**Hand-over after the visit to the garden and hardware buyer**

They want a folding sawhorse that holds firewood logs while people cut them to length. Their customers now balance logs on old crates. They would take 3,000 a year.

**Logs**
- 60 to 300 mm thick, up to 130 kg, often wet. They are laid in, not thrown.
- The underside of any log should lie 550 to 850 mm above the ground, so nobody saws bent double.
- A 400 mm offcut must still lie on two supports while 100 mm is sawn off its end.
- Bow saws and chainsaws are both used. Most people cut beyond the end of the horse, but some will saw between the supports whatever the label says.

**Size and handling**
- Open, it stands on a 700 x 700 mm paving slab and doesn't rock.
- Folded, it goes into a shed space 1,150 mm high, 700 mm wide and 120 mm deep.
- At most 10 kg, carried by one person. It must stay shut on the way.
- It opens by hand with no more than 50 N, and has no loose parts to lose.

**Surroundings**
It is used outdoors on damp ground and kept under a roof.

**Money and making**
It should leave our works for no more than €32, to sell at about €70. We are a small woodware works: we can't form or weld metal, so anything metal has to come from a catalogue. There is no budget for special tooling.

---

**What the log does to the horse**

A 130 kg log weighs 1,275 N. I add something for the push of the saw and design for 1,500 N.

**1. Three crosses, set unevenly**

Crossed legs cradle a round log and fold flat. Two crosses cannot serve every log: 600 mm apart they miss a 400 mm offcut, and close together they make a poor base for a long log. I use three, with gaps of 188 and 352 mm. The close pair measures 252 mm over its outer faces, so a 400 mm offcut leaves 148 mm to saw. A middle cross at the centre would leave only 66 mm.

Only the end crosses reach the ground. Six feet would rock on a slab; the middle legs stop at the lower rails.

**2. A lean of 27 degrees**

With wet bark (friction 0.2), each side of the V takes 750 / (sin 27° + 0.2 cos 27°) = 1,190 N. At 20 degrees this rises to about 1,415 N and the foot centres close from 538 to 405 mm. At 35 degrees the same legs need a depth of 745 mm, which is off the slab. At 27 degrees the depth is 598 mm.

**3. Two ladder frames in beech**

Each frame has two long legs, one short leg and two rails. Oak would carry the load but costs more. Clear spruce breaks at about 75 MPa, which leaves the lower rail almost nothing (decision 6). Beech averages about 120 MPa.

All legs are 54 x 32 mm. With the whole horn load on one leg, 1,190 N x 289 mm = 344 Nm, or about 22 MPa at the pivot hole.

The horns run 414 mm above the pivot. Their inner edges taper over the last 125 mm, which widens the mouth from about 328 to 392 mm and leaves 46 mm on each side of a 300 mm log as it is laid in.

**4. Three short pivots instead of one rod**

A steel rod through all the crosses would lie 60 mm below the root of the V, where the tip of a chainsaw between the supports could hit it. With three M10 x 80 carriage bolts, the steel at that height stays at the crosses, and a saw that goes too deep between them meets the beech upper rails.

- The horizontal forces of horn, chain and ground add up to 950 + 1,830 + 150 = 2,930 N. One 9 mm shank alone would see 46 MPa in shear.
- The square neck measures 14.1 mm over its corners and is driven into a 10.5 mm hole, so its corners bite and hold the bolt against the usual drag of a lock nut.
- The mating leg turns directly on the bolt. A bush would add cost for a joint that moves twice a day.
- Nylon-insert nuts keep the legs rubbing lightly. That friction fades as the wood dries, so a catalogue hook and eye must hold the horse shut. The nuts must then be left 2 mm loose, so that swollen legs still open by hand: 64 mm of beech can gain 0.4% for each of some 8 points of moisture.

**5. A chain as the stop**

The log and the ground both force the frames open. About the pivot, the chain must hold (1,190 x 0.289 + 750 x 0.269 − 150 x 0.528) / 0.259 = 1,800 N. I design for 1,830 N.

- *The upper rails as stops*, some 10 mm higher, would meet the other frame's horns on a lever of about 14 mm: 1,830 x 259 / 14 is some 34 kN, too much for wood.
- *A removable strut* is a loose part to lose.
- *A chain* between the lower rails has a 259 mm lever and hangs slack between the frames when folded.

I take 19 links of DIN 766 4 x 16 chain, with a working load of 200 kg (1,960 N). Scaled by wire area, 3 mm chain would be good for about 1,100 N. With the chain just taut, the upper rails are 10.7 mm clear of the horns. Set 10 mm higher they would lose 10 x sin 54° = 8.1 mm of this, and at full load bowing (an estimated 1.2 mm) and play (up to 1.4 mm) could use up the 2.6 mm left.

**6. Rails on the outer faces, 22 mm thick**

On the outside, the lower rails are pressed onto the legs by the chain, so its pull does not peel the glue. Folded, they lie against the other frame's legs.

Taken as held only by the long legs, a lower rail sees 1,830 x 0.540 / 4 = 247 Nm, or about 73 MPa at its chain holes. An 18 mm rail would see over 100 MPa. A 30 mm rail would make the folded horse 124 mm thick. Beech averages only 1.6 times the 73 MPa, too little where a break drops the log. So there must be two chains, each within 90 mm of a long leg on both rails: even alone, one then bends a rail with 1,830 x 0.090 x 0.450 / 0.540 = 137 Nm, or about 41 MPa.

**7. Chain ends bolted through the rail**

A forged eye strap holds each end link, with two M4 x 30 screws right through the rail. The more heavily loaded screw pulls with 1,830 x (cos 27° / 2 + sin 27° x 7 / 25), about 1,050 N; its 16 mm washer spreads this over 185 mm², at 5.7 MPa. The price is two screw ends at each strap, standing 5 mm proud of the lower rail.

**Making the wood at 3,000 horses a year**

- *Stock:* kiln-dried and planed to one leg section and one rail section, with R4 edges.
- *Long legs (12,000):* sawn with a 27 degree sole; taper and pivot hole routed in one set-up; pilots drilled in a jig. One shape serves both frames.
- *Short legs (6,000):* the same routing and jig, with a square lower end.
- *Rails (12,000):* cut to 604 mm, drilled 4.5 mm and countersunk. The front and rear patterns differ at the middle leg. Lower rails get two more holes from the same drill, also placed differently front and rear.
- *Finish:* sanded and left bare, for cost.

**Bought, all zinc-plated**

- 3 carriage bolts, washers and lock nuts
- 24 wood screws, 4 x 45
- chain, 2 eye straps, and 4 M4 screws with washers and nuts

**Assembly**

1. Lay two long legs and a short leg in a jig with their pivot holes in line.
2. Glue on both rails with D3 glue and drive twelve screws. Build the second frame the same way.
3. Bring the frames together, each leg beside its mate.
4. Drive in the bolts. The two end bolts have their heads outward, so no thread sticks out at the ends.
5. Fit washers and nuts, and set the friction to 35 N at a horn tip.
6. Thread a strap through each end link. Bolt the straps to the lower rails from inside, with thread locker on the nuts.
7. Check that the horse stands without rocking, then fold and pack it.

**Check against the brief**

| Target | Verdict |
| --- | --- |
| 130 kg log | Not yet met; by calculation it holds at a friction of 0.2, but with too little in hand at the lower rail; to be tested with two chains |
| Logs 60 to 300 mm, underside at 550 to 850 mm | Met: about 620 to 750 mm |
| 400 mm offcut, 100 mm sawn off | Met: 148 mm free |
| 700 x 700 mm slab | Met: 614 x 598 mm |
| Sawing between the supports | Missed in part: no steel rod to hit, but the upper rails can be cut; they must sit lower still, by how much is to be worked out |
| No rocking | To be tested on each horse; the four soles are cut to lie in one plane |
| Folded 1,150 x 700 x 120 mm | Met: 1,020 x 614 x 108 mm |
| 10 kg | Met: 8.5 kg of beech and 0.4 kg of steel |
| Opens under 50 N, stays shut | Not yet met; set to 35 N, but this drifts as the wood moves, so the nuts need resetting; to be tested with the latch and loose nuts, on swollen legs too |
| No loose parts | Met: the chain is bolted on at both ends, and all else is glued, screwed or bolted |
| Damp ground, kept under a roof | Not yet met; D3 glue and zinc-plated steel, but bare beech rots easily, so protection for the soles is to be worked out |
| Catalogue metal, no special tooling | Met if a stock eye strap threads through the end link, which is to be tested; the other metal is catalogue stock, and the wood needs only simple jigs |
| €32 | Not costed; served by beech, two stock sections, plain pivot holes, bare wood and catalogue hardware |

**Trade-offs I accept**

- The lower rail is the weakest part of the stop, so logs must be laid in.
- The links are 5.7 mm wide inside and the strap's wire is 5 mm, so each lot of chain is tried on a strap.
- D3 glue resists water but not permanent weather. The horse belongs under a roof.

**Open points**

- The model that follows and the lists above still have one chain, no latch, nuts set to 35 N, upper rails within reach of a saw and bare soles.
- All five must change before release. For the second chain, it is to be worked out how both come taut together and are kept from swinging against the legs as the horse folds. For the latch, it is to be worked out where the hook and eye sit clear of logs and rails and still meet with the nuts 2 mm loose.
- With no friction at all, the 1,500 N load pulls about 2,600 N on the chain. That is above the working loads of the chain and of its eye straps (250 kg), but a third of the chain's 8 kN breaking load. It would also bend the lower rail to about 105 MPa, close to the strength of beech. Shared evenly by two chains it is 1,300 N each, within those working loads; a log near one end is still to be worked out.
- The upper rails sit too low to catch an overload; only the chain holds it, and if it breaks the log drops. This stays open until the second chain is in.

design.py (build123d, millimetres) builds the pieces and their assembly, and ends with product, the parts list, where each made piece names the folder of its shop programs.

FILE: design.py
"""Folding log sawhorse: two beech frames on three carriage bolts, kept from spreading by a chain."""
from math import acos, cos, radians, sin, tan

from build123d import *


LEAN = 27  # of each leg from upright, open
CROSSES = (-270, -82, 270)  # where the two legs of each cross meet

# Legs; lengths run from the pivot
LEG_W, LEG_T, LEG_R = 54, 32, 4
HORN = 414
FOOT = 592  # to the middle of the sole
TAPER = 125
TIP_W, TIP_R = 18, 2
PIVOT_HOLE = 10.5  # for a DIN 603 M10 carriage bolt, whose square neck is driven into the wood
PILOT_D = 2.8  # for wood screws of 4 mm
PILOT_DEPTH = 26

# Rails
RAIL_L = 2 * (CROSSES[-1] + LEG_T)
RAIL_W, RAIL_T, RAIL_R = 54, 22, 4
RAIL_CHAMFER = 1.5
UPPER_RAIL = 52  # stays clear of the other frame's horns under load
LOWER_RAIL = 300
SCREW_ROWS = (-15, 15)  # across the rail
SCREW_HOLE, COUNTERSINK = 4.5, 10

# Countersunk wood screws
SCREW_D, SCREW_HEAD = 4, 8
RAIL_SCREW_L = 45

# Carriage bolt DIN 603 M10 x 80, washer ISO 7089, nylon-insert lock nut DIN 985
BOLT_D, BOLT_PITCH, BOLT_L, BOLT_THREAD, BOLT_SHANK = 10, 1.5, 80, 26, 9
BOLT_HEAD, BOLT_DOME, BOLT_NECK = 24, 5, 6
WASHER_D, WASHER_BORE, WASHER_T = 20, 10.5, 2
NUT_FLATS, NUT_HEX, NUT_H, NUT_CHAMFER = 17, 7, 10, 1.5
NUT_COLLAR = 15  # holds the nylon ring

# Rated log, and what it puts on the horse when bark and ground are wet, with a friction of 0.2
LOG_N, HORN_N, CHAIN_N = 1500, 1190, 1830

WIRE, LINK_PITCH, LINK_W = 4, 16, 13.7
LINKS, LINK_PLAY = 19, 0.05
CHAIN_X, CHAIN_Y = -LEG_T / 2, -1  # on the lower rails, midway between the rear long legs

STRAP_WIRE, STRAP_R, STRAP_RISE = 5, 5.5, 7  # the arch's radius, and the height of its centre
STRAP_FOOT_L, STRAP_FOOT_W, STRAP_T = 15, 10, 3
STRAP_HOLES = (-12.5, 12.5)
STRAP_HEEL = 5  # rounded, so that the closed end link slides from the foot onto the arch

# Each strap is bolted through its rail: countersunk screws DIN 7991 M4 x 30, penny washers, nuts ISO 4032 set with thread locker
CHAIN_SCREW_L, CHAIN_SCREW_PITCH, CHAIN_SCREW_KEY = 30, 0.7, 2.5
CHAIN_WASHER_D, CHAIN_WASHER_BORE, CHAIN_WASHER_T = 16, 4.3, 1.2
CHAIN_NUT_FLATS, CHAIN_NUT_H = 7, 3.2

SHORT = LOWER_RAIL + RAIL_W / 2
PIVOT_Z = FOOT * cos(radians(LEAN))
PILOTS = [-rail + row for rail in (UPPER_RAIL, LOWER_RAIL) for row in SCREW_ROWS]
LINK_R = (LINK_W - WIRE) / 2
MIDDLE = LINKS // 2

# A frame has its origin on the pivot axis, z up its legs and its rails at -y
FRONT = Pos(0, 0, PIVOT_Z) * Rot(-LEAN, 0, 0)
REAR = Rot(0, 0, 180) * FRONT
FRONT_LEGS = [LEG_T / 2 + x for x in CROSSES]
REAR_LEGS = [LEG_T / 2 - x for x in CROSSES]
UPPER, LOWER = (Pos(0, -LEG_W / 2, -at) * Rot(90, 0, 0) for at in (UPPER_RAIL, LOWER_RAIL))
# An eye strap stands across the inner face of each lower rail; its z points out of the wood
FRONT_STRAP, REAR_STRAP = (Pos(x, CHAIN_Y, 0) * Rot(180, 0, 0) for x in (CHAIN_X, -CHAIN_X))
STRAP_SCREWS = [Pos(0, y, STRAP_T) for y in STRAP_HOLES]
DOWN = (Align.CENTER, Align.CENTER, Align.MAX)


def leg(length, mitre):
    """A leg along z with its pivot at the origin; rails and taper are at -y."""
    edge, toe = LEG_W / 2, LEG_W / 2 * tan(radians(mitre))
    with BuildPart() as part:
        with BuildSketch(Plane.XY.offset(HORN)):
            RectangleRounded(LEG_T, LEG_W, LEG_R)
        extrude(amount=-(HORN + length + toe))
        with BuildSketch(Plane.YZ) as side:
            Polygon((-edge, -length - toe), (edge, -length + toe), (edge, HORN), (edge - TIP_W, HORN), (-edge, HORN - TAPER), align=None)
            fillet(side.vertices().group_by(Axis.Y)[-1], TIP_R)
        extrude(amount=LEG_T, both=True, mode=Mode.INTERSECT)
        with Locations(Plane.YZ):
            Hole(PIVOT_HOLE / 2)
        with BuildSketch(Plane.XZ.offset(edge)):
            with Locations([(0, z) for z in PILOTS]):
                Circle(PILOT_D / 2)
        extrude(amount=-PILOT_DEPTH, mode=Mode.SUBTRACT)
    return part.part


def make_long_leg():
    return leg(FOOT, LEAN)


def make_short_leg():
    return leg(SHORT, 0)


def screw_places(legs):
    return [(x, y) for x in sorted(legs) for y in SCREW_ROWS]


def strap_places(strap):
    return [tuple((strap * screw).position)[:2] for screw in STRAP_SCREWS]


def rail(legs, strap=None):
    """A rail along x; it lies on the legs at z = 0."""
    with BuildPart() as part:
        with BuildSketch(Plane.YZ):
            with Locations((0, RAIL_T / 2)):
                RectangleRounded(RAIL_W, RAIL_T, RAIL_R)
        extrude(amount=RAIL_L / 2, both=True)
        with BuildSketch(Plane.XZ) as side:
            Rectangle(RAIL_L, RAIL_T, align=(Align.CENTER, Align.MIN))
            chamfer(side.vertices().group_by(Axis.Y)[-1], RAIL_CHAMFER)
        extrude(amount=RAIL_W, both=True, mode=Mode.INTERSECT)
        with Locations([(x, y, RAIL_T) for x, y in screw_places(legs)]):
            CounterSinkHole(SCREW_HOLE / 2, COUNTERSINK / 2, counter_sink_angle=90)
        if strap:
            with Locations([(x, y, RAIL_T) for x, y in strap_places(strap)]):
                Hole(SCREW_HOLE / 2)
    return part.part


def make_front_upper_rail():
    return rail(FRONT_LEGS)


def make_front_lower_rail():
    return rail(FRONT_LEGS, FRONT_STRAP)  # takes the chain like the rear one


def make_rear_upper_rail():
    return rail(REAR_LEGS)  # screwed like the front rails


def make_rear_lower_rail():
    return rail(REAR_LEGS, REAR_STRAP)


def make_screw(length):
    r, head = SCREW_D / 2, SCREW_HEAD / 2
    with BuildPart() as screw:
        with BuildSketch(Plane.XZ):
            Polygon((0, 0), (0, -length), (0.15, -length), (r, 1.2 * SCREW_D - length), (r, r - head), (head, 0), align=None)
        revolve(axis=Axis.Z)
        with BuildSketch():  # cross recess
            Rectangle(SCREW_D, 1)
            Rectangle(1, SCREW_D)
        extrude(amount=-r, mode=Mode.SUBTRACT)
    return screw.part


def make_chain_screw():
    r, head = SCREW_D / 2, SCREW_HEAD / 2
    with BuildPart() as screw:
        with BuildSketch(Plane.XZ):
            Polygon((0, 0), (0, -CHAIN_SCREW_L), (r, -CHAIN_SCREW_L), (r, r - head), (head, 0), align=None)
        revolve(axis=Axis.Z)
        chamfer(screw.faces().sort_by(Axis.Z)[0].edges(), 0.6 * CHAIN_SCREW_PITCH)
        with BuildSketch():
            RegularPolygon(CHAIN_SCREW_KEY / 2, 6, major_radius=False)
        extrude(amount=-r, mode=Mode.SUBTRACT)
    return screw.part


def make_bolt():
    dome = (BOLT_HEAD**2 / 4 + BOLT_DOME**2) / (2 * BOLT_DOME)
    with BuildPart() as bolt:
        with Locations((0, 0, BOLT_DOME - dome)):
            Sphere(dome)
        split(bisect_by=Plane.XY, keep=Keep.TOP)
        Box(BOLT_D, BOLT_D, BOLT_NECK, align=DOWN)
        Cylinder(BOLT_SHANK / 2, BOLT_L - BOLT_THREAD, align=DOWN)
        with Locations((0, 0, BOLT_THREAD - BOLT_L)):
            Cylinder(BOLT_D / 2, BOLT_THREAD, align=DOWN)
        chamfer(bolt.edges().sort_by(Axis.Z)[0], 0.6 * BOLT_PITCH)
    return bolt.part


def make_washer(outside, bore, thickness):
    with BuildPart() as washer:
        with BuildSketch():
            Circle(outside / 2)
            Circle(bore / 2, mode=Mode.SUBTRACT)
        extrude(amount=thickness)
    return washer.part


def make_nut():
    with BuildPart() as nut:
        with BuildSketch(Plane.XZ) as section:
            with Locations((BOLT_D / 2, 0)):
                Rectangle((NUT_FLATS - BOLT_D) / 2 + NUT_CHAMFER, NUT_HEX, align=Align.MIN)
            chamfer(section.vertices().group_by(Axis.X)[-1], NUT_CHAMFER)
        revolve(axis=Axis.Z)
        with BuildSketch():
            RegularPolygon(NUT_FLATS / 2, 6, major_radius=False)
        extrude(amount=NUT_HEX, mode=Mode.INTERSECT)
        with BuildSketch():
            Circle(NUT_COLLAR / 2)
            Circle(BOLT_D / 2, mode=Mode.SUBTRACT)
        extrude(amount=NUT_H)
        fillet(nut.faces().sort_by(Axis.Z)[-1].outer_wire().edges(), NUT_CHAMFER)
    return nut.part


def make_chain_nut():
    with BuildPart() as nut:
        with BuildSketch():
            RegularPolygon(CHAIN_NUT_FLATS / 2, 6, major_radius=False)
            Circle(SCREW_D / 2, mode=Mode.SUBTRACT)
        extrude(amount=CHAIN_NUT_H)
    return nut.part


def make_strap():
    """An arch on two feet, which stand on z = 0."""
    with BuildPart() as strap:
        with BuildLine(Plane.YZ):
            Line((STRAP_R, 0), (STRAP_R, STRAP_RISE))
            ThreePointArc((STRAP_R, STRAP_RISE), (0, STRAP_RISE + STRAP_R), (-STRAP_R, STRAP_RISE))
            Line((-STRAP_R, STRAP_RISE), (-STRAP_R, 0))
        with BuildSketch():
            with Locations((0, STRAP_R)):
                Circle(STRAP_WIRE / 2)
        sweep()
        with BuildSketch():
            with GridLocations(0, 2 * STRAP_HOLES[1] + STRAP_FOOT_W - STRAP_FOOT_L, 1, 2):
                SlotOverall(STRAP_FOOT_L, STRAP_FOOT_W, rotation=90)
        extrude(amount=STRAP_T)
        with BuildSketch(Plane.YZ):  # heels
            heels = 2 * (STRAP_R + STRAP_HEEL) - STRAP_WIRE
            Rectangle(heels, STRAP_HEEL, align=(Align.CENTER, Align.MIN))
            with Locations((-heels / 2, STRAP_HEEL), (heels / 2, STRAP_HEEL)):
                Circle(STRAP_HEEL, mode=Mode.SUBTRACT)
        extrude(amount=STRAP_FOOT_W, both=True, mode=Mode.SUBTRACT)
        with Locations(STRAP_SCREWS):
            CounterSinkHole(SCREW_HOLE / 2, SCREW_HEAD / 2, counter_sink_angle=90)
    return strap.part


def make_link():
    r, side = LINK_R, (LINK_PITCH + WIRE) / 2 - LINK_R
    with BuildPart() as link:
        with BuildLine(Plane.XZ):
            Line((r, 0), (r, side))
            ThreePointArc((r, side), (0, side + r), (-r, side))
            Line((-r, side), (-r, -side))
            ThreePointArc((-r, -side), (0, -side - r), (r, -side))
            Line((r, -side), (r, 0))
        with BuildSketch():
            with Locations((r, 0)):
                Circle(WIRE / 2)
        sweep()
    return link.part


def chain_bearings():
    """Where each link bears on the next, from the rear strap to the front one; flat and upright links alternate."""
    arch = (REAR * LOWER * REAR_STRAP * Pos(0, 0, STRAP_RISE)).position
    points = [arch - Vector(0, STRAP_R - (STRAP_WIRE + WIRE) / 2 - LINK_PLAY, 0)]
    spans = [LINK_PITCH + (-WIRE - 2 * LINK_PLAY if i % 2 else WIRE) for i in range(LINKS)]
    sag = acos((points[0].Y - spans[MIDDLE] / 2) / sum(spans[:MIDDLE]))
    for span, slope in zip(spans, [*[-sag] * MIDDLE, 0, *[sag] * MIDDLE]):
        points.append(points[-1] + Vector(0, -cos(slope), sin(slope)) * span)
    return points


if __name__ == "__main__":
    long_leg, short_leg = make_long_leg(), make_short_leg()
    rail_screw, chain_screw = make_screw(RAIL_SCREW_L), make_chain_screw()
    bolt, washer, nut, link, strap = make_bolt(), make_washer(WASHER_D, WASHER_BORE, WASHER_T), make_nut(), make_link(), make_strap()
    chain_washer, chain_nut = make_washer(CHAIN_WASHER_D, CHAIN_WASHER_BORE, CHAIN_WASHER_T), make_chain_nut()
    sunk = Pos(0, 0, (SCREW_HEAD - COUNTERSINK) / 2)
    front_screws, rear_screws = ([frame * at * Pos(x, y, RAIL_T) * sunk for at in (UPPER, LOWER) for x, y in screw_places(legs)]
                                 for frame, legs in ((FRONT, FRONT_LEGS), (REAR, REAR_LEGS)))
    straps = [REAR * LOWER * REAR_STRAP, FRONT * LOWER * FRONT_STRAP]
    seats = [place * screw * Rot(180, 0, 0) * Pos(0, 0, STRAP_T + RAIL_T) for place in straps for screw in STRAP_SCREWS]
    bearings = chain_bearings()
    links = [Plane((a + b) / 2, x_dir=(1, 0, 0), z_dir=b - a).location * Rot(0, 0, 90 * (i % 2))
             for i, (a, b) in enumerate(zip(bearings, bearings[1:]))]
    # Each bolt is square to the leg that takes its head; z points to the nut
    pivots = [frame * Pos(x - LEG_T / 2, 0, 0) * Rot(0, -90, 0) for frame, x in ((REAR, REAR_LEGS[0]), (REAR, REAR_LEGS[1]), (FRONT, FRONT_LEGS[2]))]

    assembly = Compound(children=[
        *[REAR * Pos(x, 0, 0) * long_leg for x in REAR_LEGS[::2]],  # Long leg
        *[FRONT * Pos(x, 0, 0) * long_leg for x in FRONT_LEGS[::2]],  # Long leg
        REAR * Pos(REAR_LEGS[1], 0, 0) * short_leg,  # Short leg-1
        FRONT * Pos(FRONT_LEGS[1], 0, 0) * short_leg,  # Short leg-2
        REAR * UPPER * make_rear_upper_rail(),  # Rear upper rail-1
        REAR * LOWER * make_rear_lower_rail(),  # Rear lower rail-1
        FRONT * UPPER * make_front_upper_rail(),  # Front upper rail-1
        FRONT * LOWER * make_front_lower_rail(),  # Front lower rail-1
        *[place * rail_screw for place in rear_screws + front_screws],  # Rail screw
        *[place * Pos(0, 0, -LEG_T) * Rot(180, 0, 0) * bolt for place in pivots],  # Carriage bolt
        *[place * Pos(0, 0, LEG_T) * washer for place in pivots],  # Washer
        *[place * Pos(0, 0, LEG_T + WASHER_T) * nut for place in pivots],  # Lock nut
        *[place * link for place in links],  # Chain link
        *[place * strap for place in straps],  # Eye strap
        *[place * screw * chain_screw for place in straps for screw in STRAP_SCREWS],  # Chain screw
        *[place * chain_washer for place in seats],  # Chain washer
        *[place * Pos(0, 0, CHAIN_WASHER_T) * chain_nut for place in seats],  # Chain nut
    ])

    def copies(name, *numbers):
        return [f"{name}-{n}" for n in numbers]

    def put(names, way, travel):
        return {"put": names, "from": list(way), "travel": travel}

    def build(legs, rails, screws, out):
        return [{"put": legs}, put(rails, out, 40), put(screws, out, 60)]

    rear_legs, front_legs = ["Long leg-1", "Short leg-1", "Long leg-2"], ["Long leg-3", "Short leg-2", "Long leg-4"]
    rear_rails, front_rails = ["Rear upper rail-1", "Rear lower rail-1"], ["Front upper rail-1", "Front lower rail-1"]
    rear_fixings, front_fixings = copies("Rail screw", *range(1, 13)), copies("Rail screw", *range(13, 25))
    rear_anchor, front_anchor = ([copy for name in ("Chain screw", "Chain washer", "Chain nut") for copy in copies(name, *pair)] for pair in ((1, 2), (3, 4)))
    rear_out, front_out = (Plane(frame * UPPER).z_dir for frame in (REAR, FRONT))
    left, right = (-1, 0, 0), (1, 0, 0)
    wooden = ("Long leg", "Short leg", "Front upper rail", "Front lower rail", "Rear upper rail", "Rear lower rail")
    chain = copies("Chain link", *range(1, LINKS + 1))
    runs = {"rear run": chain[:MIDDLE], "middle link": [chain[MIDDLE]], "front run": chain[MIDDLE + 1:]}
    plated = {"material": "zinc steel", "finish": "zinc steel"}

    product = {
        "name": "Folding log sawhorse",
        "yearly": 3000,
        "pieces": {
            **{name: {"folder": name.lower().replace(" ", "_"), "material": "beech", "finish": "beech"} for name in wooden},
            "Rail screw": {"bought": f"WOOD {SCREW_D}x{RAIL_SCREW_L}"},
            "Carriage bolt": {"bought": "carriage bolt M10 x 80, DIN 603, class 4.6, zinc plated", **plated, "grams": 51.3,
                              "threads": [{"male": True, "d": BOLT_D, "pitch": BOLT_PITCH, "from": [0, 0, -BOLT_L], "to": [0, 0, BOLT_THREAD - BOLT_L]}]},
            "Washer": {"bought": "ISO7089 M10"},
            "Lock nut": {"bought": "nylon-insert lock nut M10, DIN 985, zinc plated", **plated, "grams": 11,
                         "threads": [{"male": False, "d": BOLT_D, "pitch": BOLT_PITCH, "from": [0, 0, 0], "to": [0, 0, NUT_H]}]},
            "Chain link": {"bought": "link chain DIN 766 4 x 16, 200 kg, zinc-plated", **plated, "grams": 5.1},
            "Eye strap": {"bought": "forged eye strap 35 x 10, wire 5, round heels, holes 25 apart, 250 kg, zinc plated", **plated, "grams": 8.1},
            "Chain screw": {"bought": "countersunk socket screw M4 x 30, DIN 7991, class 8.8, zinc plated", **plated, "grams": 2.7,
                            "threads": [{"male": True, "d": SCREW_D, "pitch": CHAIN_SCREW_PITCH, "from": [0, 0, -CHAIN_SCREW_L], "to": [0, 0, -STRAP_T]}]},
            "Chain washer": {"bought": "large or penny washer M4, 16 x 1.2, zinc steel", **plated, "grams": 1.8},
            "Chain nut": {"bought": "ISO4032 M4"},
        },
        "bodies": {
            "rear frame": rear_legs + rear_rails + rear_fixings + ["Eye strap-1"] + rear_anchor,
            "front frame": front_legs + front_rails + front_fixings + ["Carriage bolt-3", "Washer-3", "Lock nut-3", "Eye strap-2"] + front_anchor,
            **runs,
        },
        # The bolts' necks are driven into the legs; the laps have water-resistant D3 glue, for a horse stored under a roof
        "joins": [[r, l, "glue"] for rails, legs in ((rear_rails, rear_legs), (front_rails, front_legs)) for r in rails for l in legs]
        + [[b, l, "press"] for b, l in zip(copies("Carriage bolt", 1, 2, 3), ("Long leg-1", "Short leg-1", "Long leg-4"))]
        + [[a, b, "linked"] for run in runs.values() for a, b in zip(run, run[1:])],
        # All three crosses rub, not only the one named; their nuts are set to 35 N at a horn tip, and reset as the wood dries
        "joints": [{"name": "fold", "type": "hinge", "on": "rear frame", "moves": "front frame", "at": [0, 0, PIVOT_Z], "axis": [1, 0, 0],
                    "range": [0, 2 * LEAN], "lifted": True, "holds_by": ["Long leg-1", "Long leg-3"]},
                   *[{"name": moves, "type": "hinge", "on": on, "moves": moves, "at": bearings[i], "axis": [1, 0, 0], "slack": True}
                     for on, moves, i in zip(["rear frame", *runs], runs, (0, MIDDLE, MIDDLE + 1))]],
        # No pin closes the loop: the last link hangs loose in its eye strap
        "loops": [{"between": ["front run", "front frame"], "at": bearings[-1], "axis": [1, 0, 0]}],
        # Open, the taut chain is the stop that bears the log
        "stops": [{"joint": "fold", "at": 0, "between": [chain[-1], "Eye strap-2"]},
                  {"joint": "fold", "at": 2 * LEAN, "between": ["Front lower rail-1", "Long leg-1"]}],
        "order": [
            *build(rear_legs, rear_rails, rear_fixings, rear_out),
            {"group": "front frame", "steps": build(front_legs, front_rails, front_fixings, front_out)},
            put(["@front frame"], (0, -1, 0), 650),
            put(copies("Carriage bolt", 1, 2), left, 90), put(["Carriage bolt-3"], right, 90),
            put(copies("Washer", 1, 2), right, 25), put(["Washer-3"], left, 25),
            put(copies("Lock nut", 1, 2), right, 25), put(["Lock nut-3"], left, 25),
            # The chain comes as one welded length; a strap is threaded through each end link, and the chain hangs clear of the screws
            {"group": "chain", "steps": [{"put": [name], "in_place": "threaded"} for name in chain + copies("Eye strap", 1, 2)]},
            put(["@chain"], (0, 0, -1), 80),
            *[{**put(copies("Chain screw", *pair), -out, 35), "aside": {name: [0, 0, -60] for name in chain}}
              for pair, out in (((1, 2), rear_out), ((3, 4), front_out))],
            *[put(copies(name, *pair), out, 15) for pair, out in (((1, 2), rear_out), ((3, 4), front_out)) for name in ("Chain washer", "Chain nut")],
        ],
        "show": [{"move": {"fold": 2 * LEAN}, "seconds": 3}, {"move": {"fold": 0}, "seconds": 3}],
        "carries": [{"on": rear_legs + front_legs, "newtons": LOG_N}],
        "spec": {"size": [610, 600, 900], "grams": 8950,
                 "loads": [{"on": "Long leg-4", "newtons": HORN_N, "way": -front_out, "at": (FRONT * Pos(FRONT_LEGS[2], -LEG_W / 2, HORN - TAPER)).position},
                           {"on": "Eye strap-2", "newtons": CHAIN_N, "way": [0, 1, 0], "at": bearings[-1]},
                           {"on": "Eye strap-1", "newtons": CHAIN_N, "way": [0, -1, 0], "at": bearings[0]}]},
    }
